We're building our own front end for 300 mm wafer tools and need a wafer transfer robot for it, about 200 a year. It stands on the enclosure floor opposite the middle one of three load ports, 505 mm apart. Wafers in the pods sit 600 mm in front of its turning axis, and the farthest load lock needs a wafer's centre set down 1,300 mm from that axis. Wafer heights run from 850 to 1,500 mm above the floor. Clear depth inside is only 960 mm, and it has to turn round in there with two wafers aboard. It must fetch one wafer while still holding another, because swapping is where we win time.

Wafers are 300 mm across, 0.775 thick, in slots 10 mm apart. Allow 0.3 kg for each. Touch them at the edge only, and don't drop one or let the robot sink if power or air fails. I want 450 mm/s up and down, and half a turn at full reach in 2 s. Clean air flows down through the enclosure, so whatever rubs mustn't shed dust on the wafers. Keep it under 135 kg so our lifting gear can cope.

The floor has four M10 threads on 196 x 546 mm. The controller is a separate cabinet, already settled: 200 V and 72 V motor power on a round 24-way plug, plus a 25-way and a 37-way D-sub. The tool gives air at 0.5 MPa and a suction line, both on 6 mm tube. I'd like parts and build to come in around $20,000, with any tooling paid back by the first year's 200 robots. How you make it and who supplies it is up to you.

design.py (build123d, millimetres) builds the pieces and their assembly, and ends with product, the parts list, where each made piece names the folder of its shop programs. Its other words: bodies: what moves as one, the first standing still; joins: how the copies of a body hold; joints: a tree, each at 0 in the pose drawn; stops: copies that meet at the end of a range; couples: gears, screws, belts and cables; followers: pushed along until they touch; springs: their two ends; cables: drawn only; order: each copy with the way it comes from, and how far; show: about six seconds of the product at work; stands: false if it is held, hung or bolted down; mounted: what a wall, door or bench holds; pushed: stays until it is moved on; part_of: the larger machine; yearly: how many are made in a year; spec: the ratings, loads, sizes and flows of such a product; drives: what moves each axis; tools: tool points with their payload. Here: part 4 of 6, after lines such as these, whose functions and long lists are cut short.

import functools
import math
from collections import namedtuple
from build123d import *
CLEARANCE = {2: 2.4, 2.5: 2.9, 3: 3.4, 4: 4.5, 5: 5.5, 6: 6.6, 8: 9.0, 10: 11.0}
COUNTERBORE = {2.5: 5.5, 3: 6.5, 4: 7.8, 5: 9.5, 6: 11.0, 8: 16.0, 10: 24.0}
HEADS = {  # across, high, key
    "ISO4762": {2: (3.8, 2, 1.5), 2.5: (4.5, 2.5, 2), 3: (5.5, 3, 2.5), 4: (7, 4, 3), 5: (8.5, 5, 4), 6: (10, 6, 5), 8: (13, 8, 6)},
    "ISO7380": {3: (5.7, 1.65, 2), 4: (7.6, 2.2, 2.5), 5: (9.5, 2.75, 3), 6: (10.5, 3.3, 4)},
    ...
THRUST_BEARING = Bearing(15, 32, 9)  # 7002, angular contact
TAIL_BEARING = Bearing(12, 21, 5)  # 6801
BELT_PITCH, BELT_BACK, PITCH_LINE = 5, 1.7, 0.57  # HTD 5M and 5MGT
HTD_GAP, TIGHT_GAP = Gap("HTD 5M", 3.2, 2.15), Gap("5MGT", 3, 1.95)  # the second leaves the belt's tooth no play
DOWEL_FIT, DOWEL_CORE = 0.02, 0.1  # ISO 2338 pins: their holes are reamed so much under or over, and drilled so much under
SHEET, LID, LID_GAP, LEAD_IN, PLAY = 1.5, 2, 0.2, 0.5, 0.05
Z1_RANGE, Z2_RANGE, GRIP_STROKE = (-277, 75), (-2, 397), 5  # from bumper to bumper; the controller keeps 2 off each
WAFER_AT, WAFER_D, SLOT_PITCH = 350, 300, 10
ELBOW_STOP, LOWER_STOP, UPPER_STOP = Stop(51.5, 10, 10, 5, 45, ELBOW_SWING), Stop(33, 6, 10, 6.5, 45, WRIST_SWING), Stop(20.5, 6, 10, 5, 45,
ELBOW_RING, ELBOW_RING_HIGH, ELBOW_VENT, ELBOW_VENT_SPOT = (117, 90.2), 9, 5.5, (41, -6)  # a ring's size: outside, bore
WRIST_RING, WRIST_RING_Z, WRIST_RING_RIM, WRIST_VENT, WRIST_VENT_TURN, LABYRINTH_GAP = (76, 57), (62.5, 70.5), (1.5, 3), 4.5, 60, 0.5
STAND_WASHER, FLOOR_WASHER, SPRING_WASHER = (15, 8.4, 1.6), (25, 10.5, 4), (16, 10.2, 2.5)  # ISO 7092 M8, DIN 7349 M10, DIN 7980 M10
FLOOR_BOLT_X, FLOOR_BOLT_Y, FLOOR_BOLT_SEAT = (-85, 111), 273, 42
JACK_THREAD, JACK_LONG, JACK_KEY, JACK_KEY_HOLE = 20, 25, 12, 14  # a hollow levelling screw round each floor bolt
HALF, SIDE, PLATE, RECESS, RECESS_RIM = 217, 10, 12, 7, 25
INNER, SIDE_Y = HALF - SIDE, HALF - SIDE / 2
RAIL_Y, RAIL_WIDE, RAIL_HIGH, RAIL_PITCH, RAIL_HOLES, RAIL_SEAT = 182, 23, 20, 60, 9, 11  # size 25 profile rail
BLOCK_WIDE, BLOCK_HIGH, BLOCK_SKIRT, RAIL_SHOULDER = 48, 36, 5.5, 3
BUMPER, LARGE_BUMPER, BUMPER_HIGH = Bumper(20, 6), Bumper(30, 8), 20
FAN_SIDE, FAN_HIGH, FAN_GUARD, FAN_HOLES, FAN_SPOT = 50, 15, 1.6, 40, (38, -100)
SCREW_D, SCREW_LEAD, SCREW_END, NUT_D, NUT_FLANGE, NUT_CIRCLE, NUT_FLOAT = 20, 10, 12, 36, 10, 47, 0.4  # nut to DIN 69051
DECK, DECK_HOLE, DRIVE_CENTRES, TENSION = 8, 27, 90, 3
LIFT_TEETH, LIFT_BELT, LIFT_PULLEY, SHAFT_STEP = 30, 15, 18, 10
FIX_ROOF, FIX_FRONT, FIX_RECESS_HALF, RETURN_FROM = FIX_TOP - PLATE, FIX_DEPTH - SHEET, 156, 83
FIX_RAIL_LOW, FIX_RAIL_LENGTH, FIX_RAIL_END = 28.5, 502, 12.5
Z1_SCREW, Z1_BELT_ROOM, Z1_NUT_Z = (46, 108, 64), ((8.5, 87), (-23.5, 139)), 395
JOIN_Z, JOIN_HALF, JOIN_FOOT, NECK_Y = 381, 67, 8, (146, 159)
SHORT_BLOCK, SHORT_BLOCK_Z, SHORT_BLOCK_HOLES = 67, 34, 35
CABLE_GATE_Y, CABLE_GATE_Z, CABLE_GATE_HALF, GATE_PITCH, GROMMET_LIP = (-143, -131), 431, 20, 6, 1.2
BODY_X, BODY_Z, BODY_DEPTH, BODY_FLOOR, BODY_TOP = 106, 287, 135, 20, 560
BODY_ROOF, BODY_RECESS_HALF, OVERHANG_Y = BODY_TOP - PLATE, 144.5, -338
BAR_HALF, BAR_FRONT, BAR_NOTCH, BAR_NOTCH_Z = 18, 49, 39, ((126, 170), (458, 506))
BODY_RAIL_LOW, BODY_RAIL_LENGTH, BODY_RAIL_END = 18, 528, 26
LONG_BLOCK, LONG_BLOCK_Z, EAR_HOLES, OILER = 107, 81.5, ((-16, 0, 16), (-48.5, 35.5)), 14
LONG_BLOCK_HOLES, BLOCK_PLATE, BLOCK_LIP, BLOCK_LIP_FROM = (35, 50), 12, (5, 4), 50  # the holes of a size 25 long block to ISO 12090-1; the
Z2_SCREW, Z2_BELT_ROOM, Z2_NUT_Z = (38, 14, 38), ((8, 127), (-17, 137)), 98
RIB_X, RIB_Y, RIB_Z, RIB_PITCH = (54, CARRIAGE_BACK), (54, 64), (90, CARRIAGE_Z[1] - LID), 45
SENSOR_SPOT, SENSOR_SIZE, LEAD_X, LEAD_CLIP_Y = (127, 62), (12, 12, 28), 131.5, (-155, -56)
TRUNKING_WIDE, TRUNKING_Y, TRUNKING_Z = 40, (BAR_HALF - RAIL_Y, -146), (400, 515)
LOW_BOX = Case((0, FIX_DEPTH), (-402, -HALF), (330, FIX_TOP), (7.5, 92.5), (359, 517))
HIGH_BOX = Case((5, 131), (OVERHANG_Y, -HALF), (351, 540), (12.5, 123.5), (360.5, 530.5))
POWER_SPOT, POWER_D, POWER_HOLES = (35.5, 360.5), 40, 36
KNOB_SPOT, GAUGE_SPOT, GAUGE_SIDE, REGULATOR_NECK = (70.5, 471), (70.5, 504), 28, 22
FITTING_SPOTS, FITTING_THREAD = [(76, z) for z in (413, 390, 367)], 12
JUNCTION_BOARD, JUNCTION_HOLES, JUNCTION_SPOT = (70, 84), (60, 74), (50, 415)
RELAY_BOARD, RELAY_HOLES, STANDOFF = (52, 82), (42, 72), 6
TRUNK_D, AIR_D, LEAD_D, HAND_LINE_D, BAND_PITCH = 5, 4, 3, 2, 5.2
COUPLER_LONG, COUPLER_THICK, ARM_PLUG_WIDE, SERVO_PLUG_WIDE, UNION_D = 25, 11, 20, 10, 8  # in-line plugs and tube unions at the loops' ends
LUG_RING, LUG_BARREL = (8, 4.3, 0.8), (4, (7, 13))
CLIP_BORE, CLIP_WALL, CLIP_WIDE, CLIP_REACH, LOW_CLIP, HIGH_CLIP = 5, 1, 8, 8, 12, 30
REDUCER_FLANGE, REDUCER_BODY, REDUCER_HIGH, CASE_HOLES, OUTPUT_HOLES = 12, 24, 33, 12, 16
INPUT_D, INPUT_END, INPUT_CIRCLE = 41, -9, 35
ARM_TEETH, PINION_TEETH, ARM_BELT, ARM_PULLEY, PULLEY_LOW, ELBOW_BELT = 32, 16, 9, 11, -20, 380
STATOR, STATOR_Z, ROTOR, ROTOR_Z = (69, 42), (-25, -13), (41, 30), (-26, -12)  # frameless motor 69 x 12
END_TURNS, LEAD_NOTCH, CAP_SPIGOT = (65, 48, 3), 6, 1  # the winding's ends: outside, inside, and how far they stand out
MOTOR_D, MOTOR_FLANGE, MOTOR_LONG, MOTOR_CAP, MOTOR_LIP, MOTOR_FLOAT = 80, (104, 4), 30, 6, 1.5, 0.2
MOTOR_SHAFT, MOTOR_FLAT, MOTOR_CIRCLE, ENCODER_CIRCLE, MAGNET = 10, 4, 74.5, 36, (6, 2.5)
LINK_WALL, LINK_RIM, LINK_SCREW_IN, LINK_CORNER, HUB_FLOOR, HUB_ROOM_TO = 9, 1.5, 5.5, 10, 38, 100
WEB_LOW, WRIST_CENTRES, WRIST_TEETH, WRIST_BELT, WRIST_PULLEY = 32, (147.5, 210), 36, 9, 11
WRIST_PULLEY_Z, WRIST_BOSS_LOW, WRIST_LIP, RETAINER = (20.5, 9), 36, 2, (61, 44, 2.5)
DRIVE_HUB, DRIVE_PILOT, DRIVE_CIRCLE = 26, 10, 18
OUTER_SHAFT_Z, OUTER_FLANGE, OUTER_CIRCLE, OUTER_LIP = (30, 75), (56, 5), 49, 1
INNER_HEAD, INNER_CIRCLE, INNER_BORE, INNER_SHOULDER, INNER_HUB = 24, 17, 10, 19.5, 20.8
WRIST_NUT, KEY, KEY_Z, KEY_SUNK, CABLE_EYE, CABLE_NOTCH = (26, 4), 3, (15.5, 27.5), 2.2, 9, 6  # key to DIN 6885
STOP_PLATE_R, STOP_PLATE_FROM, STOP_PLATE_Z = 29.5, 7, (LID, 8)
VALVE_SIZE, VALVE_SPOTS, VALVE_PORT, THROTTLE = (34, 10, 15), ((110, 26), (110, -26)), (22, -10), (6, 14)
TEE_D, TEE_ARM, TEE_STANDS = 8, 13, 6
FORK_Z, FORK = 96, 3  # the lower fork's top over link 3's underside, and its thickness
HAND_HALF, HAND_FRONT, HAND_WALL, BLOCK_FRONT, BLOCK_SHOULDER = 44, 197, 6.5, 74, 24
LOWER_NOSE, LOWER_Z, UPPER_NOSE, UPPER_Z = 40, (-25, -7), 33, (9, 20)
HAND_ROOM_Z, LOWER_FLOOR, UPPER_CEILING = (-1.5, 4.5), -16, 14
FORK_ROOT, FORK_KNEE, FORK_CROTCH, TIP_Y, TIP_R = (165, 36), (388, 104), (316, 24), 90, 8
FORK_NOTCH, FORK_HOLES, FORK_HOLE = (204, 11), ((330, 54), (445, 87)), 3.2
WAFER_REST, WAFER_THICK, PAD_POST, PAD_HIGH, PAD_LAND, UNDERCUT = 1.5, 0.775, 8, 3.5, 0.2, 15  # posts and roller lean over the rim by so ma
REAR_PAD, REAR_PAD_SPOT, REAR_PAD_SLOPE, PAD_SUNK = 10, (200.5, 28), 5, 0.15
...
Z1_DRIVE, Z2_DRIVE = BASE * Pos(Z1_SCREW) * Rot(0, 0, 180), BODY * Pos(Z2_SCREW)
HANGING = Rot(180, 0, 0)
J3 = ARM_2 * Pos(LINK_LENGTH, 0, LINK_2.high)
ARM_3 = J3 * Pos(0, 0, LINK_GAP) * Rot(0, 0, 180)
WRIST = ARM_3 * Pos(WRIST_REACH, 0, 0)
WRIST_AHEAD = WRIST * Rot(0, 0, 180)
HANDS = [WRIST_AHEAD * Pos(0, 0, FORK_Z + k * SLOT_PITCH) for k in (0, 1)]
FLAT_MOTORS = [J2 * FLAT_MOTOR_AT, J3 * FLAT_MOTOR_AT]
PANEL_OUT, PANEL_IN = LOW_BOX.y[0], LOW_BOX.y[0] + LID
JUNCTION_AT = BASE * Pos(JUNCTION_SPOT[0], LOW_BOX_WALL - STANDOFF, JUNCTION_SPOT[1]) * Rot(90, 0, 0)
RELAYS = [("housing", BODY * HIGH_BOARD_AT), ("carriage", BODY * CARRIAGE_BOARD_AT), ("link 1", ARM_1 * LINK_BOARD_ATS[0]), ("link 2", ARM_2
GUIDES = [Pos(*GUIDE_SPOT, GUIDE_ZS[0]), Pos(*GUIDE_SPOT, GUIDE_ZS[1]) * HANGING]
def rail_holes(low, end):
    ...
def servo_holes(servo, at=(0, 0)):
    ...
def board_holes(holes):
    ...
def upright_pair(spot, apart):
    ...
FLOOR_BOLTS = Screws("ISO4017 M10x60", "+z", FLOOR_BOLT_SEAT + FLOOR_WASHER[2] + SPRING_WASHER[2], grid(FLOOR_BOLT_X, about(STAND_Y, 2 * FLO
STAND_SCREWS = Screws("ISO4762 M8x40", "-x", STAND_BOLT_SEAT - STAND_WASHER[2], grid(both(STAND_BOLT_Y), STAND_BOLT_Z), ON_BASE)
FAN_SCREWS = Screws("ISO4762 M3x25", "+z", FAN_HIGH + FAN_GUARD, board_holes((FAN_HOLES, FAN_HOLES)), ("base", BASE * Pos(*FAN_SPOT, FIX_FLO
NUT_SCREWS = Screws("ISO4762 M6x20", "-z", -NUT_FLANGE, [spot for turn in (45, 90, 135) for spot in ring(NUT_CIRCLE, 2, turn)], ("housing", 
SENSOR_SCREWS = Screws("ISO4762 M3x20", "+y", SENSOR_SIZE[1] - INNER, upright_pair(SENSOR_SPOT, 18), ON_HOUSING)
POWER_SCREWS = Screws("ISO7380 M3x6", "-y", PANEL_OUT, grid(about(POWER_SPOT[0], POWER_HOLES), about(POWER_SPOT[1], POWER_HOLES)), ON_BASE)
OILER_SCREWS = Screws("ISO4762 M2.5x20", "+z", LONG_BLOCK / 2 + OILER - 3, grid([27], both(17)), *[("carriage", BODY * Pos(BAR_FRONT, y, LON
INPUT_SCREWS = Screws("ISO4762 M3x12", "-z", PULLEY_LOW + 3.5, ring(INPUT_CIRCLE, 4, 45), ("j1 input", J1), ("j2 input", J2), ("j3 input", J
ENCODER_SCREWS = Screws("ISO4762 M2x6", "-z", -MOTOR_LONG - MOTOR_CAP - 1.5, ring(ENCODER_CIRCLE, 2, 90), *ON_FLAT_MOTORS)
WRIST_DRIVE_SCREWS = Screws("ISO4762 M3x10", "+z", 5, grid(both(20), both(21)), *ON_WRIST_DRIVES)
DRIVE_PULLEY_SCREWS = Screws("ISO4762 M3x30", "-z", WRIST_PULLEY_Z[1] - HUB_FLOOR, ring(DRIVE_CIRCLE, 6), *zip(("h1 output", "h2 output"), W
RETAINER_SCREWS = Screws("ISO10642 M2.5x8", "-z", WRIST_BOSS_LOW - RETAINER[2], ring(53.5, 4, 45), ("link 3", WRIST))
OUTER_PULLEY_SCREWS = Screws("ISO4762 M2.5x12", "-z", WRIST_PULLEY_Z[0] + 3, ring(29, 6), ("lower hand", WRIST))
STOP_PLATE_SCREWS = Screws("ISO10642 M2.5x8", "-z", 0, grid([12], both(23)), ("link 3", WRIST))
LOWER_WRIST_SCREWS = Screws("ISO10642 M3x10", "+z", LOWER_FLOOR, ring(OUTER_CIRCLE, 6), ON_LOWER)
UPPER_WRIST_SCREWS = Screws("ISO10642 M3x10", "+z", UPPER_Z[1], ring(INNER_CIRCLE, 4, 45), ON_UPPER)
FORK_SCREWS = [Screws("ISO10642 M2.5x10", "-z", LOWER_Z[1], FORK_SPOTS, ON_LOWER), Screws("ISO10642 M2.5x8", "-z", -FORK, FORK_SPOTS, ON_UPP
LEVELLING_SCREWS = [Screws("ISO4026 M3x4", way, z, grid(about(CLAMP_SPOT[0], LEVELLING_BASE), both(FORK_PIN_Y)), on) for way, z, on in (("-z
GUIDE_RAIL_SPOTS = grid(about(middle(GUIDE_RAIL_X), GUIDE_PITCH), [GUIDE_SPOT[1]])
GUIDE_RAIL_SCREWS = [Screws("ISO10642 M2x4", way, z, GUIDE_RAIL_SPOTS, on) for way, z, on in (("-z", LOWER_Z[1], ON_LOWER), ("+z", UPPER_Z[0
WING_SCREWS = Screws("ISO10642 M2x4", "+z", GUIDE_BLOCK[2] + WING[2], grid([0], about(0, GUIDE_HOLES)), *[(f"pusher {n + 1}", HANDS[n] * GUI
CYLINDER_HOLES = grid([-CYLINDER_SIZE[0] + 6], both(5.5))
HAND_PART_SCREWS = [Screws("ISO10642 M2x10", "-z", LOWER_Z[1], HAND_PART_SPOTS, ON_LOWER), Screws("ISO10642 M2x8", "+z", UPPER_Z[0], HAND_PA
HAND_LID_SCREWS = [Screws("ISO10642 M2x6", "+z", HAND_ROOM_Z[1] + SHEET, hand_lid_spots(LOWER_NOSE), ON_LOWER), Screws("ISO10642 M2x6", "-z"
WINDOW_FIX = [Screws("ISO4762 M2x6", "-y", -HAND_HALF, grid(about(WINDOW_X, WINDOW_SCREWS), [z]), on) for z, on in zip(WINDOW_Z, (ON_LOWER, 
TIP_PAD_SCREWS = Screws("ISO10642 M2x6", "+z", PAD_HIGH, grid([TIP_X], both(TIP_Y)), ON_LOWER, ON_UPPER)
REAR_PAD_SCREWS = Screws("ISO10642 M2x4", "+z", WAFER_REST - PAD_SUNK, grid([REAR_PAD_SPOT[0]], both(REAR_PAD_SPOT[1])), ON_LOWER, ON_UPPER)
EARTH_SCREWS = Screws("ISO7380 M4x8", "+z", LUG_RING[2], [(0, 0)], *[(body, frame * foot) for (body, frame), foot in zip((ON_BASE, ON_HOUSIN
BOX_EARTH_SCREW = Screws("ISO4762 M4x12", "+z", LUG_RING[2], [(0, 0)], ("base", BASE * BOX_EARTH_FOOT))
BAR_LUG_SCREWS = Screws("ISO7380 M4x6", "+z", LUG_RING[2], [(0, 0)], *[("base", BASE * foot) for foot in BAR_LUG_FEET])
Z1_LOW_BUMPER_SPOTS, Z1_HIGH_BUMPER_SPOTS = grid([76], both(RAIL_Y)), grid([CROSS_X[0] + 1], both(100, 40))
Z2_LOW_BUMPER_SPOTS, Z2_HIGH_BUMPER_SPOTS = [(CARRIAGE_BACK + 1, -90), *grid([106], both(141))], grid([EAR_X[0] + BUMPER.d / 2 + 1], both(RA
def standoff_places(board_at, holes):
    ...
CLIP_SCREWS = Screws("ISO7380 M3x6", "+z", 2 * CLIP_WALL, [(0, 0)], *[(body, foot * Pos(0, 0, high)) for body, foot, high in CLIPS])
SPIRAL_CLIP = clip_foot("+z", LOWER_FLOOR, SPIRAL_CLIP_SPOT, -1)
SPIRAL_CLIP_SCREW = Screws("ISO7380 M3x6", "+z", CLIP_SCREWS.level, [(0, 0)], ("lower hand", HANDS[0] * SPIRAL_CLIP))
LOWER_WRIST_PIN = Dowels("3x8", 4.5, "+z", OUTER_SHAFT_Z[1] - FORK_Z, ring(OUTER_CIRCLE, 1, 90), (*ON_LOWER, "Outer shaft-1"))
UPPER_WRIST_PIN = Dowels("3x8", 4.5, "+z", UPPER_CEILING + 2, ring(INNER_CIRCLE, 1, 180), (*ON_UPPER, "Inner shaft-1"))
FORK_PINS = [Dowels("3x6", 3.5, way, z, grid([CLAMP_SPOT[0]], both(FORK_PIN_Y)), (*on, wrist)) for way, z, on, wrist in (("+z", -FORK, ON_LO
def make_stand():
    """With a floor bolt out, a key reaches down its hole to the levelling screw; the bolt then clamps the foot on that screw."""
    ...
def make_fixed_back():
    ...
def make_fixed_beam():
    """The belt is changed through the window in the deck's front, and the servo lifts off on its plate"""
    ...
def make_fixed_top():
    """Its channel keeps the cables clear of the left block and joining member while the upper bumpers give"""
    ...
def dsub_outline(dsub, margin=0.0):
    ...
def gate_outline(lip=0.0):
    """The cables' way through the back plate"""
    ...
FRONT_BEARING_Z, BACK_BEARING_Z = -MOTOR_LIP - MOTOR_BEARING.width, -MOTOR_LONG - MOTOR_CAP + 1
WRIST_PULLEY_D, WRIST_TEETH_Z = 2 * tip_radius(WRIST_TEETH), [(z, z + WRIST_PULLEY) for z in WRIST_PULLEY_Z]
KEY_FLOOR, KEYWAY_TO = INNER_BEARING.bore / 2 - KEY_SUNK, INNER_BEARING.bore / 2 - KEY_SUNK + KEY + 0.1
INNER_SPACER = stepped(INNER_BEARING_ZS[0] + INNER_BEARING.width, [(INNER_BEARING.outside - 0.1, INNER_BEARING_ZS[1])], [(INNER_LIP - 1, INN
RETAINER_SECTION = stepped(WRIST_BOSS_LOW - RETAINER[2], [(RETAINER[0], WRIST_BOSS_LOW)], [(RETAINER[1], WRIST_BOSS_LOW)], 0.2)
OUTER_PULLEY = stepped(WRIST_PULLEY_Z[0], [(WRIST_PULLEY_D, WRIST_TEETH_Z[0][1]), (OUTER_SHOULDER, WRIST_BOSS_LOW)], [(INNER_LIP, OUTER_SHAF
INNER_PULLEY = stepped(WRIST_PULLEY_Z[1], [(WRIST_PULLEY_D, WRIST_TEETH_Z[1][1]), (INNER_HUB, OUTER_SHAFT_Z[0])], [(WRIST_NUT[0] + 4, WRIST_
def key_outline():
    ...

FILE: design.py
def make_inner_spacer():
    with BuildPart() as spacer:
        turned(INNER_SPACER)
    return spacer.part


def make_retainer():
    with BuildPart() as retainer:
        turned(RETAINER_SECTION)
        RETAINER_SCREWS.clear()
    return retainer.part


def make_outer_pulley():
    with BuildPart() as pulley:
        turned(OUTER_PULLEY)
        prism(grooves(WRIST_TEETH, TIGHT_GAP), "z", WRIST_TEETH_Z[0], CUT)
        OUTER_PULLEY_SCREWS.clear(sunk=3.5)
    return pulley.part


def make_inner_pulley():
    with BuildPart() as pulley:
        turned(INNER_PULLEY)
        prism(grooves(WRIST_TEETH, TIGHT_GAP), "z", WRIST_TEETH_Z[1], CUT)
        block((0, KEYWAY_TO), about(0, KEY), (WRIST_PULLEY_Z[1], OUTER_SHAFT_Z[0]), CUT)
        stop_groove(UPPER_STOP, 180, WRIST_PULLEY_Z[1], WRIST_PULLEY_Z[1] - STOP_PLATE_Z[1])
    return pulley.part


def make_stop_plate():
    """Lies on link 3's lid under the inner pulley, and holds the upper hand's dog."""
    with BuildPart() as plate:
        prism(discs(2 * STOP_PLATE_R), "z", STOP_PLATE_Z)
        block((STOP_PLATE_FROM, STOP_PLATE_R), both(STOP_PLATE_R), STOP_PLATE_Z, KEEP)
        dog_slot(UPPER_STOP, 0, (0, 0, STOP_PLATE_Z[1]))
        STOP_PLATE_SCREWS.tap(through=1)
    return plate.part


# ================================================================ hands
def hand_plan(nose, front, inset=0.0, corner=0.0):
    """A round nose, two facets out to the full width, and a square front."""
    r, half = nose - inset, HAND_HALF - inset
    turn = math.atan2(half, BLOCK_SHOULDER) + math.acos(r / math.hypot(half, BLOCK_SHOULDER))
    x, y = r * math.cos(turn), r * math.sin(turn)
    with BuildSketch() as face:
        with BuildLine():
            Polyline((x, y), (BLOCK_SHOULDER, half), (front, half), (front, -half), (BLOCK_SHOULDER, -half), (x, -y))
            ThreePointArc((x, -y), (-r, 0), (x, y))
        make_face()
        if inset:
            fillet([v for v in face.vertices() if abs(v.X - BLOCK_SHOULDER) < 1e-6], 10)
        if corner:
            fillet(face.vertices().group_by(Axis.X)[-1], corner)
    return face.sketch


def fork_seat(z):
    prism(rect((FORK_ROOT[0] - LID_GAP, HAND_FRONT + 10), both(HAND_HALF - HAND_WALL), 3.2), "z", z, CUT)


def hand_fittings(number):
    """The sensor's window, the pockets for cylinder and guide, and the holes for lid, guide, cylinder, amplifier and fibre head."""
    spot = [(WINDOW_X, WINDOW_Z[number])]
    prism(rect(CYLINDER_POCKET[0], about(0, CYLINDER_POCKET[1]), 3.2), "z", about(ROD_ZS[number], CYLINDER_SIZE[2]), CUT)
    prism(rect(*GUIDE_POCKET, 3.2), "z", sorted((GUIDE_ZS[number], ROOM_Z)), CUT)
    prism(slots(WINDOW[1], WINDOW[0] - WINDOW[1], spot), "y", (-HAND_HALF, SHEET - HAND_HALF), CUT)
    prism(slots(2.6, 44, spot), "y", (-HAND_HALF, HAND_WALL - HAND_HALF), CUT)
    WINDOW_FIX[number].tap(through=0.5)
    HAND_LID_SCREWS[number].tap()
    HAND_PART_SCREWS[number].clear()
    GUIDE_RAIL_SCREWS[number].clear()


def make_lower_wrist():
    top, (rim, rim_high) = HAND_ROOM_Z[1], WRIST_RING_RIM
    with BuildPart() as wrist:
        prism(hand_plan(LOWER_NOSE, BLOCK_FRONT, corner=8), "z", LOWER_Z)
        prism(hand_plan(LOWER_NOSE, HAND_FRONT), "z", (LOWER_Z[1], top))
        prism(hand_plan(LOWER_NOSE, BLOCK_FRONT - 10, HAND_WALL, 6.5), "z", (LOWER_FLOOR, top), CUT)
        prism(hand_plan(LOWER_NOSE, HAND_FRONT + 10, HAND_WALL), "z", HAND_ROOM_Z, CUT)
        fork_seat((-FORK, top))
        seat(OUTER_FLANGE[0] + PLAY, "-z", LOWER_Z[0], OUTER_SHAFT_Z[1] - FORK_Z - LOWER_Z[0])
        prism(discs(INNER_HEAD + 1), "z", (LOWER_Z[0], LOWER_FLOOR), CUT)
        stop_groove(LOWER_STOP, 0, LOWER_Z[0], FORK_Z + LOWER_Z[0] - WRIST_RING_Z[1])
        prism(annulus(WRIST_RING[0] + 2 * LABYRINTH_GAP, WRIST_RING[0] - 2 * (rim + LABYRINTH_GAP) - LID_GAP), "z", (LOWER_Z[0], LOWER_Z[0] + rim_high + LID_GAP), CUT)
        LOWER_WRIST_SCREWS.clear()
        LOWER_WRIST_PIN.slip(LOWER_FLOOR - LOWER_WRIST_PIN.level)
        SPIRAL_CLIP_SCREW.tap(frame=SPIRAL_CLIP)
        FORK_SCREWS[0].clear()
        FORK_PINS[0].press(-FORK - LOWER_Z[1])
        LEVELLING_SCREWS[0].tap(through=0.5)
        hand_fittings(0)
    return wrist.part


def make_upper_wrist():
    low = HAND_ROOM_Z[0]
    with BuildPart() as wrist:
        prism(hand_plan(UPPER_NOSE, HAND_FRONT), "z", (low, UPPER_Z[0]))
        prism(hand_plan(UPPER_NOSE, BLOCK_FRONT, corner=3), "z", UPPER_Z)
        prism(hand_plan(UPPER_NOSE, BLOCK_FRONT - 10, HAND_WALL, 6.5), "z", (low, UPPER_CEILING), CUT)
        prism(hand_plan(UPPER_NOSE, FORK_ROOT[0] + 2, HAND_WALL, 6.5), "z", HAND_ROOM_Z, CUT)
        fork_seat((low, 0))
        block((FORK_ROOT[0], HAND_FRONT), about(0, FORK_NOTCH[1]), HAND_ROOM_Z, CUT)
        seat(INNER_HEAD + PLAY, "-z", UPPER_CEILING, UPPER_WRIST_PIN.level - UPPER_CEILING)
        UPPER_WRIST_SCREWS.clear()
        UPPER_WRIST_PIN.slip(UPPER_Z[1] - UPPER_WRIST_PIN.level)
        FORK_SCREWS[1].tap()
        FORK_PINS[1].press()
        tapped(LEVELLING_SCREWS[1].d, [facing("+z", UPPER_Z[0], spot) for spot in LEVELLING_SCREWS[1].spots], UPPER_Z[0], True)
        hand_fittings(1)
    return wrist.part


def make_lower_hand_lid():
    z = (HAND_ROOM_Z[1], HAND_ROOM_Z[1] + SHEET)
    with BuildPart() as lid:
        prism(hand_plan(LOWER_NOSE, HAND_FRONT), "z", z)
        prism(discs(INNER_HEAD + 1), "z", z, CUT)
        HAND_LID_SCREWS[0].clear()
    return lid.part


def make_upper_hand_lid():
    z = (HAND_ROOM_Z[0] - SHEET, HAND_ROOM_Z[0])
    with BuildPart() as lid:
        prism(hand_plan(UPPER_NOSE, HAND_FRONT), "z", z)
        prism(discs(INNER_HEAD + 1), "z", z, CUT)
        prism(rect((FORK_ROOT[0] - LID_GAP, HAND_FRONT + 10), both(FORK_ROOT[1] + 0.5), 3.2), "z", z, CUT)
        HAND_LID_SCREWS[1].clear()
    return lid.part


def make_fork():
    """Both faces are milled, from stretched plate, flat within 0.1."""
    z, tip = (-FORK, 0), TIP_X + TIP_R
    with BuildPart() as fork:
        prism(symmetric((*FORK_ROOT, 3.5), (HAND_FRONT + 2, FORK_ROOT[1], 10), (*FORK_KNEE, 20), (tip, TIP_Y + TIP_R, TIP_R - 0.5), (tip, TIP_Y - TIP_R, TIP_R - 0.5), (TIP_X - TIP_R, TIP_Y - TIP_R, 10),
                        (FORK_CROTCH[0], FORK_CROTCH[1] - 6, 20)), "z", z)
        prism(rect((FORK_ROOT[0] - 10, FORK_NOTCH[0]), about(0, FORK_NOTCH[1]), 2), "z", z, CUT)
        prism(discs(FORK_HOLE, [(x, v) for x, y in FORK_HOLES for v in both(y)]), "z", z, CUT)
        FORK_SCREWS[1].clear()
        FORK_PINS[1].slip(FORK)
        TIP_PAD_SCREWS.tap(through=1)
        REAR_PAD_SCREWS.tap(through=1)
    return fork.part


def make_fork_clamp():
    with BuildPart() as clamp:
        prism(rect(about(0, CLAMP_SIZE[0]), about(0, CLAMP_SIZE[1]), 1), "z", (0, CLAMP_SIZE[2]))
        prism(discs(FORK_SCREWS[0].d, grid(about(0, CLAMP_HOLES), [0])), "z", (0, CLAMP_SIZE[2]), CUT)
    return clamp.part


def pusher(number):
    """Rides by its wing on a ball guide, clear of floor and lid, and is screwed on the cylinder's rod, whose play takes up what the two are out of line.
    Its nose carries the roller in the fork's notch; its fin stands before the fibre head only when a wafer has stopped it"""
    rod_z, (long, out, thick) = ROD_ZS[number], WING
    wide, boss, front = about(0, PUSHER_WIDE), about(rod_z, PUSHER_BOSS[1]), PUSHER_X + long
    wing = sorted((GUIDES[number] * Pos(0, 0, GUIDE_BLOCK[2] + dz)).position.Z for dz in (0, thick))
    with BuildPart() as bar:
        block((PUSHER_X, PUSHER_X + PUSHER_BOSS[0]), wide, boss)
        block((PUSHER_X, PUSHER_BAR_TO), wide, grown(HAND_ROOM_Z, -PUSHER_PLAY))
        block(PUSHER_NOSE, wide, (PUSHER_PLAY - FORK, PUSHER_PLAY))
        prism(outline((PUSHER_X, 0), (front + 4, 0), (front + 4, wide[1]), (front, wide[1], 3.2), (front, out), (PUSHER_X, out)), "z", wing)
        WING_SCREWS.clear(frame=GUIDES[number])
        block(about(FIBRE_SPOT[0] - GRIPPED, FLAG[0]), (wide[0] - FLAG[1], wide[0]), boss)
        tapped(ROD_D, [facing("-x", PUSHER_X, (0, rod_z))], ROD_THREAD + 1)
        tapped(2, [facing("+z", PUSHER_PLAY, (ROLLER_X, 0))], FORK, True)
    return bar.part


def make_lower_pusher():
    return pusher(0)


def make_upper_pusher():
    return pusher(1)

def make_grip_spring():
    """Closes the grip, so that the wafer stays held without air or power."""
    return tube(GRIP_SPRING.outer, GRIP_SPRING.outer - 2 * GRIP_SPRING.wire, (0, GRIP_SPRING.fitted))


def undercut(z):
    """A corner of a post or roller, which has its nominal size at the wafer's top edge."""
    return round(PAD_POST / 2 + (z - WAFER_REST - WAFER_THICK) * math.tan(math.radians(UNDERCUT)), 2), z


TIP_PAD = [(0, 0), (TIP_R, 0), (TIP_R, PAD_LAND), undercut(WAFER_REST), undercut(PAD_HIGH - 0.5), (undercut(PAD_HIGH - 0.5)[0] - 0.5, PAD_HIGH), (0, PAD_HIGH)]
ROLLER = [(ROLLER_BORE / 2, ROLLER_Z[0]), undercut(ROLLER_Z[0]), undercut(ROLLER_Z[1] - 0.3), (undercut(ROLLER_Z[1] - 0.3)[0], ROLLER_Z[1]), (ROLLER_BORE / 2, ROLLER_Z[1])]
REAR_RIM_X = WAFER_AT - math.sqrt((WAFER_D / 2) ** 2 - (REAR_PAD_SPOT[1] - REAR_PAD / 2) ** 2)
REAR_PAD_TOP = [(u - REAR_PAD_SPOT[0], WAFER_REST + (REAR_RIM_X - u) * math.tan(math.radians(REAR_PAD_SLOPE))) for u in (HAND_FRONT, HAND_FRONT + REAR_PAD)]
REAR_PAD_SECTION = REAR_PAD_TOP + [(u, 0) for u, _ in REAR_PAD_TOP[::-1]]


def make_tip_pad():
    """Its cone leads the wafer's rim up from the fork, to the foot of the post."""
    with BuildPart() as pad:
        turned(TIP_PAD)
        TIP_PAD_SCREWS.clear(frame=Pos(-TIP_X, -TIP_Y, 0))
    return pad.part


def make_roller():
    """Lets a wafer that lies aside roll into the middle."""
    with BuildPart() as roller:
        turned(ROLLER)
    return roller.part


def make_rear_pad():
    """Slopes toward the wafer's centre, and so touches only its rim; its back lies against the wrist."""
    with BuildPart() as pad:
        prism(outline(*REAR_PAD_SECTION), "y", about(0, REAR_PAD))
        REAR_PAD_SCREWS.clear(sunk=1, frame=Pos(REAR_PAD_SPOT).inverse())
    return pad.part


def make_window():
    with BuildPart() as window:
        prism(slots(WINDOW[1] - 2 * LID_GAP, WINDOW[0] - WINDOW[1]), "z", (0, SHEET))
        prism(discs(CLEARANCE[2], grid(about(0, WINDOW_SCREWS), [0])), "z", (0, SHEET), CUT)
    return window.part


# ================================================================ bought parts
def revolved(section):
    with BuildPart() as part:
        turned(section)
    return part.part


def tube(outside, bore, z):
    return revolved(stepped(z[0], [(outside, z[1])], [(bore, z[1])], 0))


@functools.cache
def make_screw(size):
    standard, d, length = screw_sizes(size)
    across, high, key = HEADS[standard][d]
    r, tip, rim = d / 2, min(0.12 * d, 0.6), across / 2
    head = {"ISO4762": [(r, 0), (rim, 0), (rim, 0.9 * high), (rim - 0.1 * high, high), (0, high)],
            "ISO7380": [(r, 0), (rim, 0), (rim, 0.15 * high), (0.91 * rim, 0.4 * high), (0.7 * rim, 0.77 * high), (0.42 * rim, high), (0, high)],
            "ISO10642": [(r, -high), (rim, 0), (0, 0)]}.get(standard, [(r, 0), (0, 0)])
    top = head[-1][1]
    with BuildPart() as screw:
        turned([(0, -length), (r - tip, -length), (r, tip - length), *head])
        if key:
            prism(hexagon(key), "z", (top - 0.45 * d, top), CUT)
        else:
            prism(hexagon(across), "z", (0, high))
    return screw.part


@functools.cache
def make_pin(d, length):
    return revolved(stepped(0, [(d, length)], lead=min(0.1 * d, 0.8)))


@functools.cache
def make_inner_ring(bearing):
    land, (low, high) = bearing.bore + 0.32 * (bearing.outside - bearing.bore), about(bearing.width / 2, bearing.width / 2.5)
    return revolved(stepped(0, [(land, low), (land - 0.9, high), (land, bearing.width)], [(bearing.bore, bearing.width)], 0))


@functools.cache
def make_outer_ring(bearing):
    """With the seals, which stand back from the faces, and the balls as a ring in the inner raceway."""
    ring_wall, (low, high) = 0.32 * (bearing.outside - bearing.bore), about(bearing.width / 2, bearing.width / 2.5 - 0.04)
    land, seal = bearing.outside - ring_wall, bearing.bore + ring_wall + 0.1
    return revolved(stepped(0, [(bearing.outside, bearing.width)], [(land, 0.3), (seal, low), (seal - 0.96, high), (seal, bearing.width - 0.3), (land, bearing.width)], 0))


def rail_section(play=0.0):
    half, waist = RAIL_WIDE / 2 + play, RAIL_WIDE / 2 - 3 + play
    return symmetric((-play, half), (6, half), (9, waist), (12, waist), (15, half), (RAIL_HIGH - 2, half), (RAIL_HIGH + play, half - 2))


def make_rail(length, end):
    with BuildPart() as rail:
        prism(rail_section(), "z", (0, length))
        spots = grid([0], rail_holes(0, end))
        prism(discs(CLEARANCE[6], spots), "x", (0, RAIL_SEAT), CUT)
        prism(discs(COUNTERBORE[6], spots), "x", (RAIL_SEAT, RAIL_HIGH), CUT)
    return rail.part


SHORT_BLOCK_THREADS = Threads(6, "+x", BLOCK_HIGH, 9, grid(about(0, SHORT_BLOCK_HOLES), [0]))
LONG_BLOCK_THREADS = Threads(6, "+x", BLOCK_HIGH, 9, board_holes(LONG_BLOCK_HOLES))
OILER_THREADS = Threads(2.5, "+z", LONG_BLOCK / 2, 10, OILER_SCREWS.spots)


def make_guide_block(length, *threads):
    with BuildPart() as runner:
        block((BLOCK_SKIRT, BLOCK_HIGH), about(0, BLOCK_WIDE), about(0, length))
        prism(rail_section(PLAY), "z", about(0, length), CUT)
        for holes in threads:
            holes.cut()
    return runner.part


def make_end_cap():
    z = (LONG_BLOCK / 2, LONG_BLOCK / 2 + OILER)
    with BuildPart() as cap:
        block((BLOCK_SKIRT, BLOCK_HIGH - 1), about(0, BLOCK_WIDE - 2), z)
        prism(rail_section(PLAY), "z", z, CUT)
        OILER_SCREWS.clear(sunk=3)
    return cap.part


def end_thread(level, d=5, way="+z"):
    return Threads(d, way, level, 2.6 * d, [(0, 0)])


BALL_SCREW_END = end_thread(0.5 - SHAFT_STEP - LIFT_PULLEY, way="-z")
LOCK_NUT_HIGH = 7.5


def make_ball_screw(length):
    """length: from the deck to the floating bearing."""
    with BuildPart() as screw:
        turned(stepped(-SHAFT_STEP, [(THRUST_BEARING.bore, 2 * THRUST_BEARING.width), (SCREW_D, length - 4), (TAIL_BEARING.bore + 2.5, length), (TAIL_BEARING.bore + 0.01, length + TAIL_BEARING.width + 0.5)], lead=0))
        prism(Rot(0, 0, 90) * keyed(SCREW_END), "z", (BALL_SCREW_END.level, -SHAFT_STEP))
        BALL_SCREW_END.cut()
    return screw.part


def make_ball_nut():
    with BuildPart() as nut:
        turned(stepped(-NUT_FLANGE, [(58, 0), (NUT_D, 36)], [(SCREW_D + 0.1, 36)]))
        block(both(22), both(30), (-NUT_FLANGE, 36), KEEP)
        NUT_SCREWS.clear()
    return nut.part


def make_lock_nut(outside, thread, high, land):
    """Its top face bears, on a land of that diameter."""
    with BuildPart() as nut:
        turned(stepped(-high, [(outside, -0.5), (land, 0)], [(thread, 0)], 0))
        with PolarLocations(outside / 2, 4):
            Box(3, 3, 2 * high, mode=CUT)
    return nut.part


def servo_threads(servo):
    return Threads(servo.thread, "+z", 0, 10, servo_holes(servo))


def servo_end(servo):
    return end_thread(SHAFT_STEP + servo.seat - 0.5)


def rotor_section(servo, play=0.0):
    journal = servo.shaft + 6 + 2 * play
    return stepped(-servo.length + 30 - play, [(0.45 * servo.side + 2 * play, -20 + play), (journal, SHAFT_STEP)], lead=0)


def make_servo(servo):
    """Flange face at z = 0; the power and encoder sockets stand on its back."""
    size = (servo.side, servo.side)
    with BuildPart() as case:
        prism(clipped(size, 2), "z", (-12, 0))
        prism(clipped(size, 0.16 * servo.side), "z", (22 - servo.length, -12))
        prism(discs(servo.side - 8), "z", (-servo.length, 22 - servo.length))
        prism(discs(servo.pilot), "z", (0, 3))
        for x in both(11):
            prism(rect(about(x, 14), both(9), 2), "z", (-servo.length - 10, -servo.length))
        turned(rotor_section(servo, PLAY), CUT)
        servo_threads(servo).cut()
    return case.part


def make_servo_rotor(servo):
    with BuildPart() as rotor:
        turned(rotor_section(servo))
        prism(keyed(servo.shaft), "z", (SHAFT_STEP, servo_end(servo).level))
        servo_end(servo).cut()
    return rotor.part


def flatted(d, flat):
    with BuildSketch() as face:
        Circle(d / 2)
        add(rect((flat, d), both(d)), mode=CUT)
    return face.sketch


def toothed(teeth, high, gap=HTD_GAP, flanged=True):
    r = tip_radius(teeth)
    prism(discs(2 * r), "z", (0, high))
    prism(grooves(teeth, gap), "z", (0, high), CUT)
    for z in ((0, 0.8), (high - 0.8, high)) * flanged:
        prism(discs(2 * r + 5), "z", z)


def make_pulley(teeth, high, bore, flanged=True):
    """One pulley of each belt has flanges; the other has none, and slides into the belt."""
    with BuildPart() as pulley:
        toothed(teeth, high, flanged=flanged)
        prism(bore, "z", (0, high), CUT)
    return pulley.part


def make_drive_pulley():
    """Screwed to the wrist reducer's flange, either way up."""
    z = (0, WRIST_TEETH_Z[0][1] - WRIST_PULLEY_Z[1])
    with BuildPart() as pulley:
        toothed(WRIST_TEETH, WRIST_PULLEY, TIGHT_GAP)
        prism(discs(DRIVE_HUB), "z", (WRIST_PULLEY, z[1]))
        prism(discs(DRIVE_PILOT + 0.02), "z", z, CUT)
        prism(discs(CLEARANCE[DRIVE_PULLEY_SCREWS.d], DRIVE_PULLEY_SCREWS.spots), "z", z, CUT)
    return pulley.part


def make_key():
    with BuildPart() as key:
        prism(key_outline(), "x", (KEY_FLOOR, KEY_FLOOR + KEY))
    return key.part


def make_belt(teeth, other_teeth, centres, wide):
    """From the pulley at the origin to the one along +x, about its middle plane; its teeth are not drawn"""
    plan = ((0, tip_radius(teeth) + BELT_BACK), (centres, tip_radius(other_teeth) + BELT_BACK))
    with BuildPart() as belt:
        prism(racetrack(plan), "z", about(0, wide))
        prism(racetrack(plan, BELT_BACK), "z", about(0, wide), CUT)
    return belt.part


def make_washer(size):
    return tube(size[0], size[1], (0, size[2]))


def output_threads(reducer):
    return Threads(reducer.thread, "+z", REDUCER_HIGH, reducer.output_thread, ring(reducer.output_circle, OUTPUT_HOLES))


INPUT_THREADS = Threads(3, "-z", INPUT_END, 7, INPUT_SCREWS.spots)


def make_reducer_case(reducer, case_screws, case_pin):
    """Circular spline and the outer race of the crossed-roller bearing."""
    race, play = reducer.output - 4, 2 * PLAY
    with BuildPart() as case:
        turned(stepped(-5, [(reducer.pilot, 0), (reducer.flange, REDUCER_FLANGE), (reducer.body, REDUCER_BODY)],
                       [(INPUT_D + play, 1.5), (reducer.wave + 3 + play, 14 - PLAY), (race + play, 16 - PLAY), (race + 4 + play, 21 + PLAY), (race + play, REDUCER_BODY)], 0))
        case_screws.clear()
        case_pin.slip()
    return case.part


def make_reducer_output(reducer, hub_pin):
    """Flexspline and the inner race."""
    race, play = reducer.output - 4, 2 * PLAY
    with BuildPart() as output:
        turned(stepped(2, [(reducer.wave + 3, 14), (race, 16), (race + 4, 21), (race, REDUCER_BODY + 0.5), (reducer.output, REDUCER_HIGH)],
                       [(reducer.wave + 1, 11 + PLAY), (reducer.hollow + 8 + play, REDUCER_HIGH)], 0))
        output_threads(reducer).cut()
        hub_pin.slip()
    return output.part


def make_wave_generator(reducer):
    with BuildPart() as shaft:
        turned(stepped(INPUT_END, [(INPUT_D, 1.5 + PLAY), (reducer.wave, 11), (reducer.hollow + 8, REDUCER_HIGH - 2)], [(reducer.hollow, REDUCER_HIGH - 2)], 0))
        INPUT_THREADS.cut()
    return shaft.part


def make_stator():
    """The stack, with the end turns of its winding."""
    (low, high), (outside, inside, out) = STATOR_Z, END_TURNS
    with BuildPart() as stator:
        turned(stepped(low - out, [(outside, low), (STATOR[0], high), (outside, high + out)], [(inside, low), (STATOR[1], high), (inside, high + out)], 0))
    return stator.part


def make_encoder():
    back = -MOTOR_LONG - MOTOR_CAP
    with BuildPart() as encoder:
        prism(discs(ENCODER_CIRCLE + 7), "z", (back - 1.5, back))
        prism(rect((-20, 12), both(9), 2), "z", (back - 4, back - 1.5))
        ENCODER_SCREWS.clear()
    return encoder.part


DRIVE_FACE = WRIST_TEETH_Z[0][1] - HUB_FLOOR
DRIVE_THREADS = Threads(3, "-z", DRIVE_FACE, 8.5, DRIVE_PULLEY_SCREWS.spots)


def make_wrist_drive():
    """Reducer below and flat motor above a slotted flange, whose underside is at z = 0."""
    play = 2 * PLAY
    with BuildPart() as case:
        turned(stepped(-5.5, [(36, 0), (42, 16), (45, 36), (38, 41)], lead=0))
        prism(rect(both(26), both(26), 3), "z", (0, WRIST_DRIVE_SCREWS.level))
        prism(slots(CLEARANCE[3], TENSION, WRIST_DRIVE_SCREWS.spots), "z", (0, WRIST_DRIVE_SCREWS.level), CUT)
        turned(stepped(-6, [(DRIVE_HUB + play, -3 - PLAY), (30 + play, 14 + PLAY), (8 + play, 19 - PLAY), (24 + play, 33 + PLAY)], lead=0), CUT)
    return case.part


def make_wrist_output():
    with BuildPart() as output:
        turned(stepped(DRIVE_FACE - 3, [(DRIVE_PILOT, DRIVE_FACE), (DRIVE_HUB, -3), (30, 14)], [(0, 3), (27, 14)], 0))
        DRIVE_THREADS.cut()
    return output.part


def make_wrist_rotor():
    return revolved(stepped(6, [(26, 13), (8, 19), (24, 33)], lead=0))


def make_fan():
    with BuildPart() as fan:
        prism(rect(about(0, FAN_SIDE), about(0, FAN_SIDE), 4), "z", (0, FAN_HIGH))
        prism(discs(FAN_SIDE - 3), "z", (0, FAN_HIGH), CUT)
        prism(discs(22), "z", (0, FAN_HIGH - 1))
        with PolarLocations(17, 4):
            Box(15, 2.5, 2, align=(Align.CENTER, Align.CENTER, Align.MIN))
        with Locations((0, 0, 8.5)), PolarLocations(15.5, 7):
            Box(12, 12, 1, rotation=(40, 0, 0))
        FAN_SCREWS.clear()
    return fan.part


def make_fan_guard():
    z = (FAN_HIGH, FAN_HIGH + FAN_GUARD)
    with BuildPart() as guard:
        for d in (46, 34, 22, 10):
            prism(discs(d + FAN_GUARD), "z", z)
            prism(discs(d - FAN_GUARD), "z", z, CUT)
        for turn in both(45):
            prism(slots(FAN_GUARD, math.sqrt(2) * FAN_HOLES, turn=turn), "z", z)
        prism(discs(7, FAN_SCREWS.spots), "z", z)
        FAN_SCREWS.clear()
    return guard.part


def make_trunking():
    """Stuck on the side of the left rail bar; the cables come in through its back and leave downward."""
    x = (PLATE + 0.5, PLATE + 0.5 + TRUNKING_WIDE)
    with BuildPart() as trunking:
        prism(rect(x, TRUNKING_Y, 1), "z", TRUNKING_Z)
        prism(rect(grown(x, -0.8), grown(TRUNKING_Y, -0.8)), "z", TRUNKING_Z, CUT)
        block((PLATE, BAR_NOTCH), (TRUNKING_Y[0], TRUNKING_Y[0] + 4), BAR_NOTCH_Z[1], CUT)
    return trunking.part


def make_bumper(bumper):
    return revolved(stepped(-bumper.thread, [(bumper.thread, 0), (bumper.d, BUMPER_HIGH)], lead=0.5))


def make_levelling_screw():
    """Drawn screwed right in; it stands out by up to 3."""
    with BuildPart() as jack:
        turned(stepped(0, [(JACK_THREAD, JACK_LONG)], lead=0.8))
        prism(hexagon(JACK_KEY), "z", (0, JACK_LONG), CUT)
    return jack.part


def make_spring_washer():
    """Pressed flat."""
    with BuildPart() as washer:
        add(make_washer(SPRING_WASHER))
        block((0, SPRING_WASHER[0]), about(0, 1), (0, SPRING_WASHER[2]), CUT)
    return washer.part


def make_plug(wide):
    """Both halves, mated, about the cable along z; the mount is toward -x."""
    with BuildPart() as pair:
        prism(rect(about(0, COUPLER_THICK), about(0, wide), 1), "z", about(0, COUPLER_LONG))
        block((0, COUPLER_THICK / 2 + 2), both(2), both(6))
    return pair.part


def make_tube_union():
    with BuildPart() as union:
        block((-COUPLER_THICK / 2, 0), both(UNION_D / 2 - 1), both(COUPLER_LONG / 2 - 3))
        prism(discs(UNION_D), "z", about(0, COUPLER_LONG))
        prism(discs(AIR_D), "z", about(0, COUPLER_LONG), CUT)
    return union.part


def standoff_thread(d, high):
    return Threads(d, "+z", high, min(high - 0.5, 9), [(0, 0)])


def make_standoff(d, high, stud):
    with BuildPart() as standoff:
        prism(hexagon(1.75 * d), "z", (0, high))
        prism(discs(d), "z", (-stud, 0))
        standoff_thread(d, high).cut()
    return standoff.part


def make_cable_clip(bore):
    """A P-clip about its screw, closed round a cable that runs along x."""
    rise = bore / 2 + CLIP_WALL
    with BuildPart() as clip:
        block(about(0, CLIP_WIDE), (-CLIP_WIDE / 2, CLIP_REACH), (0, CLIP_SCREWS.level))
        prism(discs(2 * rise, [(CLIP_REACH, rise)]), "x", about(0, CLIP_WIDE))
        prism(discs(bore, [(CLIP_REACH, rise)]), "x", about(0, CLIP_WIDE), CUT)
        CLIP_SCREWS.clear()
    return clip.part


def make_cable_bush():
    return tube(CABLE_EYE - PLAY, CABLE_EYE - 2, (INNER_BORE / 2, INNER_HEAD / 2 - 1))


BAND = (TRUNK_D, TRUNK_D, TRUNK_D, AIR_D, AIR_D, TRUNK_D)  # signals, the arm's power, J1's power, air, suction, Z2's power
GATE_LANES = [(CABLE_GATE_Z - BODY_Z + (2.5 - k) * GATE_PITCH, d) for k, d in enumerate(BAND)]  # height, diameter


def make_gate_grommet():
    wall = (0, PLATE - RECESS)
    with BuildPart() as grommet:
        prism(gate_outline(), "x", wall)
        for lip in ((-GROMMET_LIP, 0), (wall[1], wall[1] + GROMMET_LIP)):
            prism(gate_outline(GROMMET_LIP), "x", lip)
        for z, d in GATE_LANES:
            prism(discs(d, [(middle(CABLE_GATE_Y), z)]), "x", grown(wall, GROMMET_LIP), CUT)
    return grommet.part


def make_earth_lug():
    """About its screw, with the barrel along x."""
    (across, bore, thick), (barrel, span) = LUG_RING, LUG_BARREL
    with BuildPart() as lug:
        prism(discs(across), "z", (0, thick))
        block((0, span[1]), about(0, barrel - 1), (0, thick))
        prism(discs(barrel, [(0, barrel / 2 + LID_GAP)]), "x", span)
        prism(discs(bore), "z", (0, thick), CUT)
    return lug.part


def make_air_tee():
    """About its middle, with the branch up and its pad toward -x."""
    with BuildPart() as tee:
        block((-TEE_STANDS, 0), both(TEE_ARM - 3), both(TEE_D / 2 - 1))
        for d, mode in ((TEE_D, Mode.ADD), (AIR_D, CUT)):
            prism(discs(d), "y", both(TEE_ARM), mode)
            prism(discs(d - 0.2 * (mode != CUT)), "z", (0, TEE_ARM), mode)
    return tee.part


def make_home_sensor():
    with BuildPart() as sensor:
        prism(rect(about(SENSOR_SPOT[0], SENSOR_SIZE[0]), about(SENSOR_SPOT[1], SENSOR_SIZE[2]), 1.5), "y", (-INNER, SENSOR_SCREWS.level))
        SENSOR_SCREWS.clear()
    return sensor.part


def dsub_threads(dsub):
    return Threads(3, "-y", PANEL_IN, 5, upright_pair(*dsub[:2]))


def make_dsub(dsub):
    (x, z), apart, _ = dsub
    with BuildPart() as socket:
        prism(rect(about(x, 12.5), about(z, apart + 6), 1), "y", (PANEL_IN, PANEL_IN + 5))
        prism(dsub_outline(dsub), "y", (PANEL_OUT - 4, PANEL_IN + 12))
        prism(discs(1.1, [(x + dx, z + 2.77 * (k + shift)) for dx, shift in ((-1.42, 0), (1.42, 0.5)) for k in range(-int(apart / 8), int(apart / 8) + (not shift))]), "y", (PANEL_OUT - 4, PANEL_OUT - 1), CUT)
        dsub_threads(dsub).cut()
    return socket.part


POWER_THREADS = Threads(3, "-y", PANEL_IN, 5, POWER_SCREWS.spots)


def make_power_socket():
    with BuildPart() as socket:
        prism(rect(*[about(v, POWER_HOLES + 8) for v in POWER_SPOT], 3), "y", (PANEL_IN, PANEL_IN + 5))
        prism(discs(POWER_D, [POWER_SPOT]), "y", (PANEL_OUT - 5, PANEL_IN + 20))
        prism(discs(POWER_D - 5, [POWER_SPOT]), "y", (PANEL_OUT - 5, PANEL_IN + 2), CUT)
        prism(discs(1.6, ring(26, 16, 0, POWER_SPOT) + ring(14, 8, 0, POWER_SPOT)), "y", (PANEL_OUT - 3, PANEL_IN + 2))
        POWER_THREADS.cut()
    return socket.part


def on_panel(spot):
    """Panel parts stand on the outer face, with z pointing out."""
    return BASE * Pos(spot[0], PANEL_OUT, spot[1]) * Rot(90, 0, 0)


GAUGE_RISE = GAUGE_SPOT[1] - KNOB_SPOT[1]
GAUGE_PORT = Threads(5, "+z", -12, 7, [(0, GAUGE_RISE)])


def make_regulator():
    with BuildPart() as regulator:
        prism(rect(both(14), (-17, GAUGE_RISE + 14), 2), "z", (-40, -12))
        turned(stepped(-12, [(28, -LID), (REGULATOR_NECK, 5), (20, 19)], lead=0.6))
        prism(discs(1.6, ring(20.4, 16)), "z", (8, 19), CUT)
        GAUGE_PORT.cut()
    return regulator.part


def make_gauge():
    with BuildPart() as gauge:
        prism(rect(about(0, GAUGE_SIDE), about(GAUGE_RISE, GAUGE_SIDE), 2), "z", (-12, 2))
        prism(discs(GAUGE_PORT.d, GAUGE_PORT.spots), "z", (GAUGE_PORT.floor + 1, GAUGE_PORT.level))
        prism(discs(GAUGE_SIDE - 4, [(0, GAUGE_RISE)]), "z", (1, 2), CUT)
        with Locations((0, GAUGE_RISE, 1)):
            with PolarLocations(9.5, 11, -45, 297):
                Box(2.5, 0.6, 0.6, mode=CUT)
            with Locations(Rot(0, 0, 20) * Pos(-3, 0, 0)):
                Box(11, 1, 1)
    return gauge.part


def make_panel_nut(flats, thread, high):
    with BuildPart() as nut:
        prism(hexagon(flats), "z", (0, high))
        turned(stepped(0, [(1.1 * flats, high)], [(thread, high)], 0), KEEP)
    return nut.part


def make_fitting():
    with BuildPart() as fitting:
        prism(hexagon(14), "z", (0, 4))
        turned(stepped(-22, [(FITTING_THREAD, 4), (11, 7)], lead=0))
        turned(stepped(-22, [(6, -10), (4, -5), (6, 7)], lead=0), CUT)
    return fitting.part


VALVE_OUTLET = Threads(3, "+x", VALVE_PORT[0], 4, [(0, VALVE_PORT[1])])


def make_valve():
    with BuildPart() as valve:
        prism(rect(about(0, VALVE_SIZE[0]), about(0, VALVE_SIZE[1]), 1), "z", (-VALVE_SIZE[2], 0))
        prism(discs(6, VALVE_OUTLET.spots), "x", both(VALVE_PORT[0]))
        prism(discs(CLEARANCE[2.5], grid(both(9), [0])), "z", (-VALVE_SIZE[2], 0), CUT)
        VALVE_OUTLET.cut()
    return valve.part


def make_speed_controller():
    """Screwed into the valve's outlet, with its needle's knob downward; it throttles the air that leaves the cylinder."""
    x = (VALVE_PORT[0], VALVE_PORT[0] + THROTTLE[1])
    with BuildPart() as throttle:
        prism(discs(THROTTLE[0], VALVE_OUTLET.spots), "x", x)
        prism(discs(VALVE_OUTLET.d, VALVE_OUTLET.spots), "x", (VALVE_OUTLET.floor + 1, x[0]))
        prism(discs(4, [(middle(x), 0)]), "z", (VALVE_PORT[1] - 10, VALVE_PORT[1]))
    return throttle.part


CYLINDER_THREADS = Threads(2, "+z", CYLINDER_SIZE[2] / 2, CYLINDER_SIZE[2], CYLINDER_HOLES)
AMPLIFIER_THREADS = Threads(2, "+z", AMPLIFIER_SIZE[2] / 2, AMPLIFIER_SIZE[2], grid(about(0, AMPLIFIER_HOLES), [0]))
FIBRE_THREADS = Threads(2, "+z", FIBRE_HEAD[2] / 2, FIBRE_HEAD[2], grid(about(0, FIBRE_HOLES), [0]))
PISTON_X, ROD_END, AXLE_THREAD = (-9, -5), GRIP_SPRING.fitted + ROD_THREAD, 2.5


def make_cylinder():
    """About the rod's axis at the front face; air draws the rod in."""
    with BuildPart() as cylinder:
        block((-CYLINDER_SIZE[0], 0), about(0, CYLINDER_SIZE[1]), about(0, CYLINDER_SIZE[2]))
        prism(discs(PISTON_D + PLAY), "x", (PISTON_X[0] - GRIP_STROKE, PISTON_X[1]), CUT)
        prism(discs(ROD_D + PLAY), "x", (PISTON_X[1], 0), CUT)
        CYLINDER_THREADS.cut()
    return cylinder.part


def make_piston():
    with BuildPart() as piston:
        prism(discs(PISTON_D), "x", PISTON_X)
        prism(discs(ROD_D), "x", (PISTON_X[1], ROD_END))
    return piston.part


GUIDE_RAIL_THREADS = Threads(2, "-z", 0, GUIDE_RAIL[1], [(x - GUIDE_SPOT[0], 0) for x, _ in GUIDE_RAIL_SPOTS])
GUIDE_BLOCK_THREADS = Threads(2, "+z", GUIDE_BLOCK[2], 1.5, WING_SCREWS.spots)


def small_rail(play=0.0):
    half, high = GUIDE_RAIL[0] / 2 + play, GUIDE_RAIL[1] + play
    return Rot(0, 0, 90) * symmetric((0, half), (2, half), (2.6, half - 0.4), (3.2, half), (high, half))


def make_grip_rail():
    """About its foot, under the middle of the block."""
    with BuildPart() as rail:
        prism(small_rail(), "x", [x - GUIDE_SPOT[0] for x in GUIDE_RAIL_X])
        GUIDE_RAIL_THREADS.cut()
    return rail.part


def make_grip_block():
    long, wide, high = GUIDE_BLOCK
    with BuildPart() as runner:
        block(about(0, long), about(0, wide), (1.5, high))
        prism(small_rail(DOWEL_FIT), "x", about(0, long), CUT)
        GUIDE_BLOCK_THREADS.cut()
    return runner.part


def sensor_body(size, threads):
    with BuildPart() as body:
        prism(rect(about(0, size[0]), about(0, size[1]), 1), "z", about(0, size[2]))
        threads.cut()
    return body.part


def make_amplifier():
    return sensor_body(AMPLIFIER_SIZE, AMPLIFIER_THREADS)


def make_fibre_head():
    return sensor_body(FIBRE_HEAD, FIBRE_THREADS)


def make_roller_axle():
    head = ROLLER_Z[1] + PLAY
    with BuildPart() as axle:
        turned(stepped(PUSHER_PLAY - AXLE_THREAD, [(2, PUSHER_PLAY), (ROLLER_BORE - PLAY, head), (4.5, head + 1)], lead=0))
        prism(hexagon(1.3), "z", (head - 0.3, head + 1), CUT)
    return axle.part


# ================================================================ places of the repeated parts
FIX_RAILS = [BASE * Pos(PLATE, y, FIX_RAIL_LOW) for y in both(RAIL_Y)]
SHORT_BLOCKS = [BASE * Pos(PLATE, y, z) for y in both(RAIL_Y) for z in about(JOIN_Z, 2 * SHORT_BLOCK_Z)]
BODY_RAILS = [BODY * Pos(BAR_FRONT, y, BODY_RAIL_LOW) for y in both(RAIL_Y)]
LONG_BLOCKS = [frame for _, frame in OILER_SCREWS.on]
DRIVES, SCREW_LENGTHS = (Z1_DRIVE, Z2_DRIVE), (FIX_ROOF - Z1_SCREW[2], BODY_ROOF - Z2_SCREW[2])

THRUST_PLACES = [drive * Pos(0, 0, k * THRUST_BEARING.width) for drive in DRIVES for k in (0, 1)]
TAIL_PLACES = [drive * Pos(0, 0, length) for drive, length in zip(DRIVES, SCREW_LENGTHS)]
SHOULDER_OF = Pos(0, 0, SHAFT_STEP)
BUMPERS = [*[BASE * Pos(*spot, FIX_ROOF) * HANGING for spot in Z1_HIGH_BUMPER_SPOTS],
           *[BODY * Pos(*spot, BODY_FLOOR) for spot in Z2_LOW_BUMPER_SPOTS], *[BODY * Pos(*spot, BODY_ROOF) * HANGING for spot in Z2_HIGH_BUMPER_SPOTS]]
STANDOFFS = standoff_places(JUNCTION_AT, JUNCTION_HOLES) + [place for k in (0, 1, 4) for place in standoff_places(RELAYS[k][1], RELAY_HOLES)]
MOTOR_BEARINGS = [motor * Pos(0, 0, z) for motor in FLAT_MOTORS for z in (FRONT_BEARING_Z, BACK_BEARING_Z)]
JOINT_BELT_Z = PULLEY_LOW + ARM_PULLEY / 2
LOW_BOX_MIDDLE = Pos(middle(LOW_BOX.x), 0, middle(LOW_BOX.z))
WRIST_NUT_Z = WRIST_PULLEY_Z[1] + WRIST_NUT[1]
OUT = Rot(-90, 0, 0)  # turns z toward +y
AHEAD = Rot(0, 90, 0)  # turns z toward +x
VALVES = [ARM_3 * Pos(*spot, WEB_LOW) for spot in VALVE_SPOTS]
CYLINDERS = [hand * Pos(CYLINDER_X, 0, z) for hand, z in zip(HANDS, ROD_ZS)]
ROLLERS = [hand * Pos(ROLLER_X, 0, 0) for hand in HANDS]
DOG_FEET = {"j3": (ELBOW_STOP, J3 * Pos(0, 0, ELBOW_RING_HIGH)), "h1": (LOWER_STOP, WRIST_AHEAD * Pos(0, 0, WRIST_RING_Z[1])), "h2": (UPPER_STOP, WRIST * Pos(0, 0, STOP_PLATE_Z[1]))}
DOGS = {joint: foot * Pos(stop.radius, 0, -stop.sunk) for joint, (stop, foot) in DOG_FEET.items()}
# Plugs and unions at the ends of the two rolling loops, by the band's lane. Where a lane has none, a board, a servo or the panel has its socket there
COUPLER_KINDS = {1: "Arm plug", 2: "Servo plug", 3: "Tube union", 4: "Tube union", 5: "Servo plug"}
COUPLERS = {**{("panel", k): ("base", BASE * Pos(LOW_BOX.x[0] + SHEET + COUPLER_THICK / 2, y, 432)) for k, y in ((1, -318), (2, -302), (5, -290))},
            **{("box", k): ("housing", BODY * Pos(HIGH_BOX.x[0] + SHEET + COUPLER_THICK / 2, y, 442)) for k, y in ((1, -277), (2, -295), (3, -307), (4, -318))},
            **{("column", k): ("carriage", BODY * Pos(x, COUPLER_THICK / 2 - RIB_Y[0], 312) * Rot(0, 0, 90)) for k, x in ((1, 66), (3, 93), (4, 103))}}
COUPLER_PLACES = {kind: [frame for (_, k), (_, frame) in COUPLERS.items() if COUPLER_KINDS[k] == kind] for kind in COUPLER_KINDS.values()}
EARTH_LUGS = [frame for screws in (EARTH_SCREWS, BOX_EARTH_SCREW, BAR_LUG_SCREWS) for _, frame in screws.on]

if __name__ == "__main__":
    assembly = Compound(children=[
        BASE * make_stand(),  # Stand-1
        *[BASE * Pos(*spot, 0) * make_levelling_screw() for spot in FLOOR_BOLTS.spots],  # Levelling screw
        *[BASE * Pos(*spot, FLOOR_BOLT_SEAT) * make_washer(FLOOR_WASHER) for spot in FLOOR_BOLTS.spots],  # Floor washer
        *[place * HANGING * make_spring_washer() for place in FLOOR_BOLTS.places(BASE)],  # Spring washer
        *[place * HANGING * make_washer(STAND_WASHER) for place in STAND_SCREWS.places(BASE)],  # Stand washer
        BASE * make_fixed_back(),  # Fixed back plate-1
        BASE * make_fixed_beam(),  # Fixed bottom beam-1
        BASE * make_fixed_top(),  # Fixed top plate-1
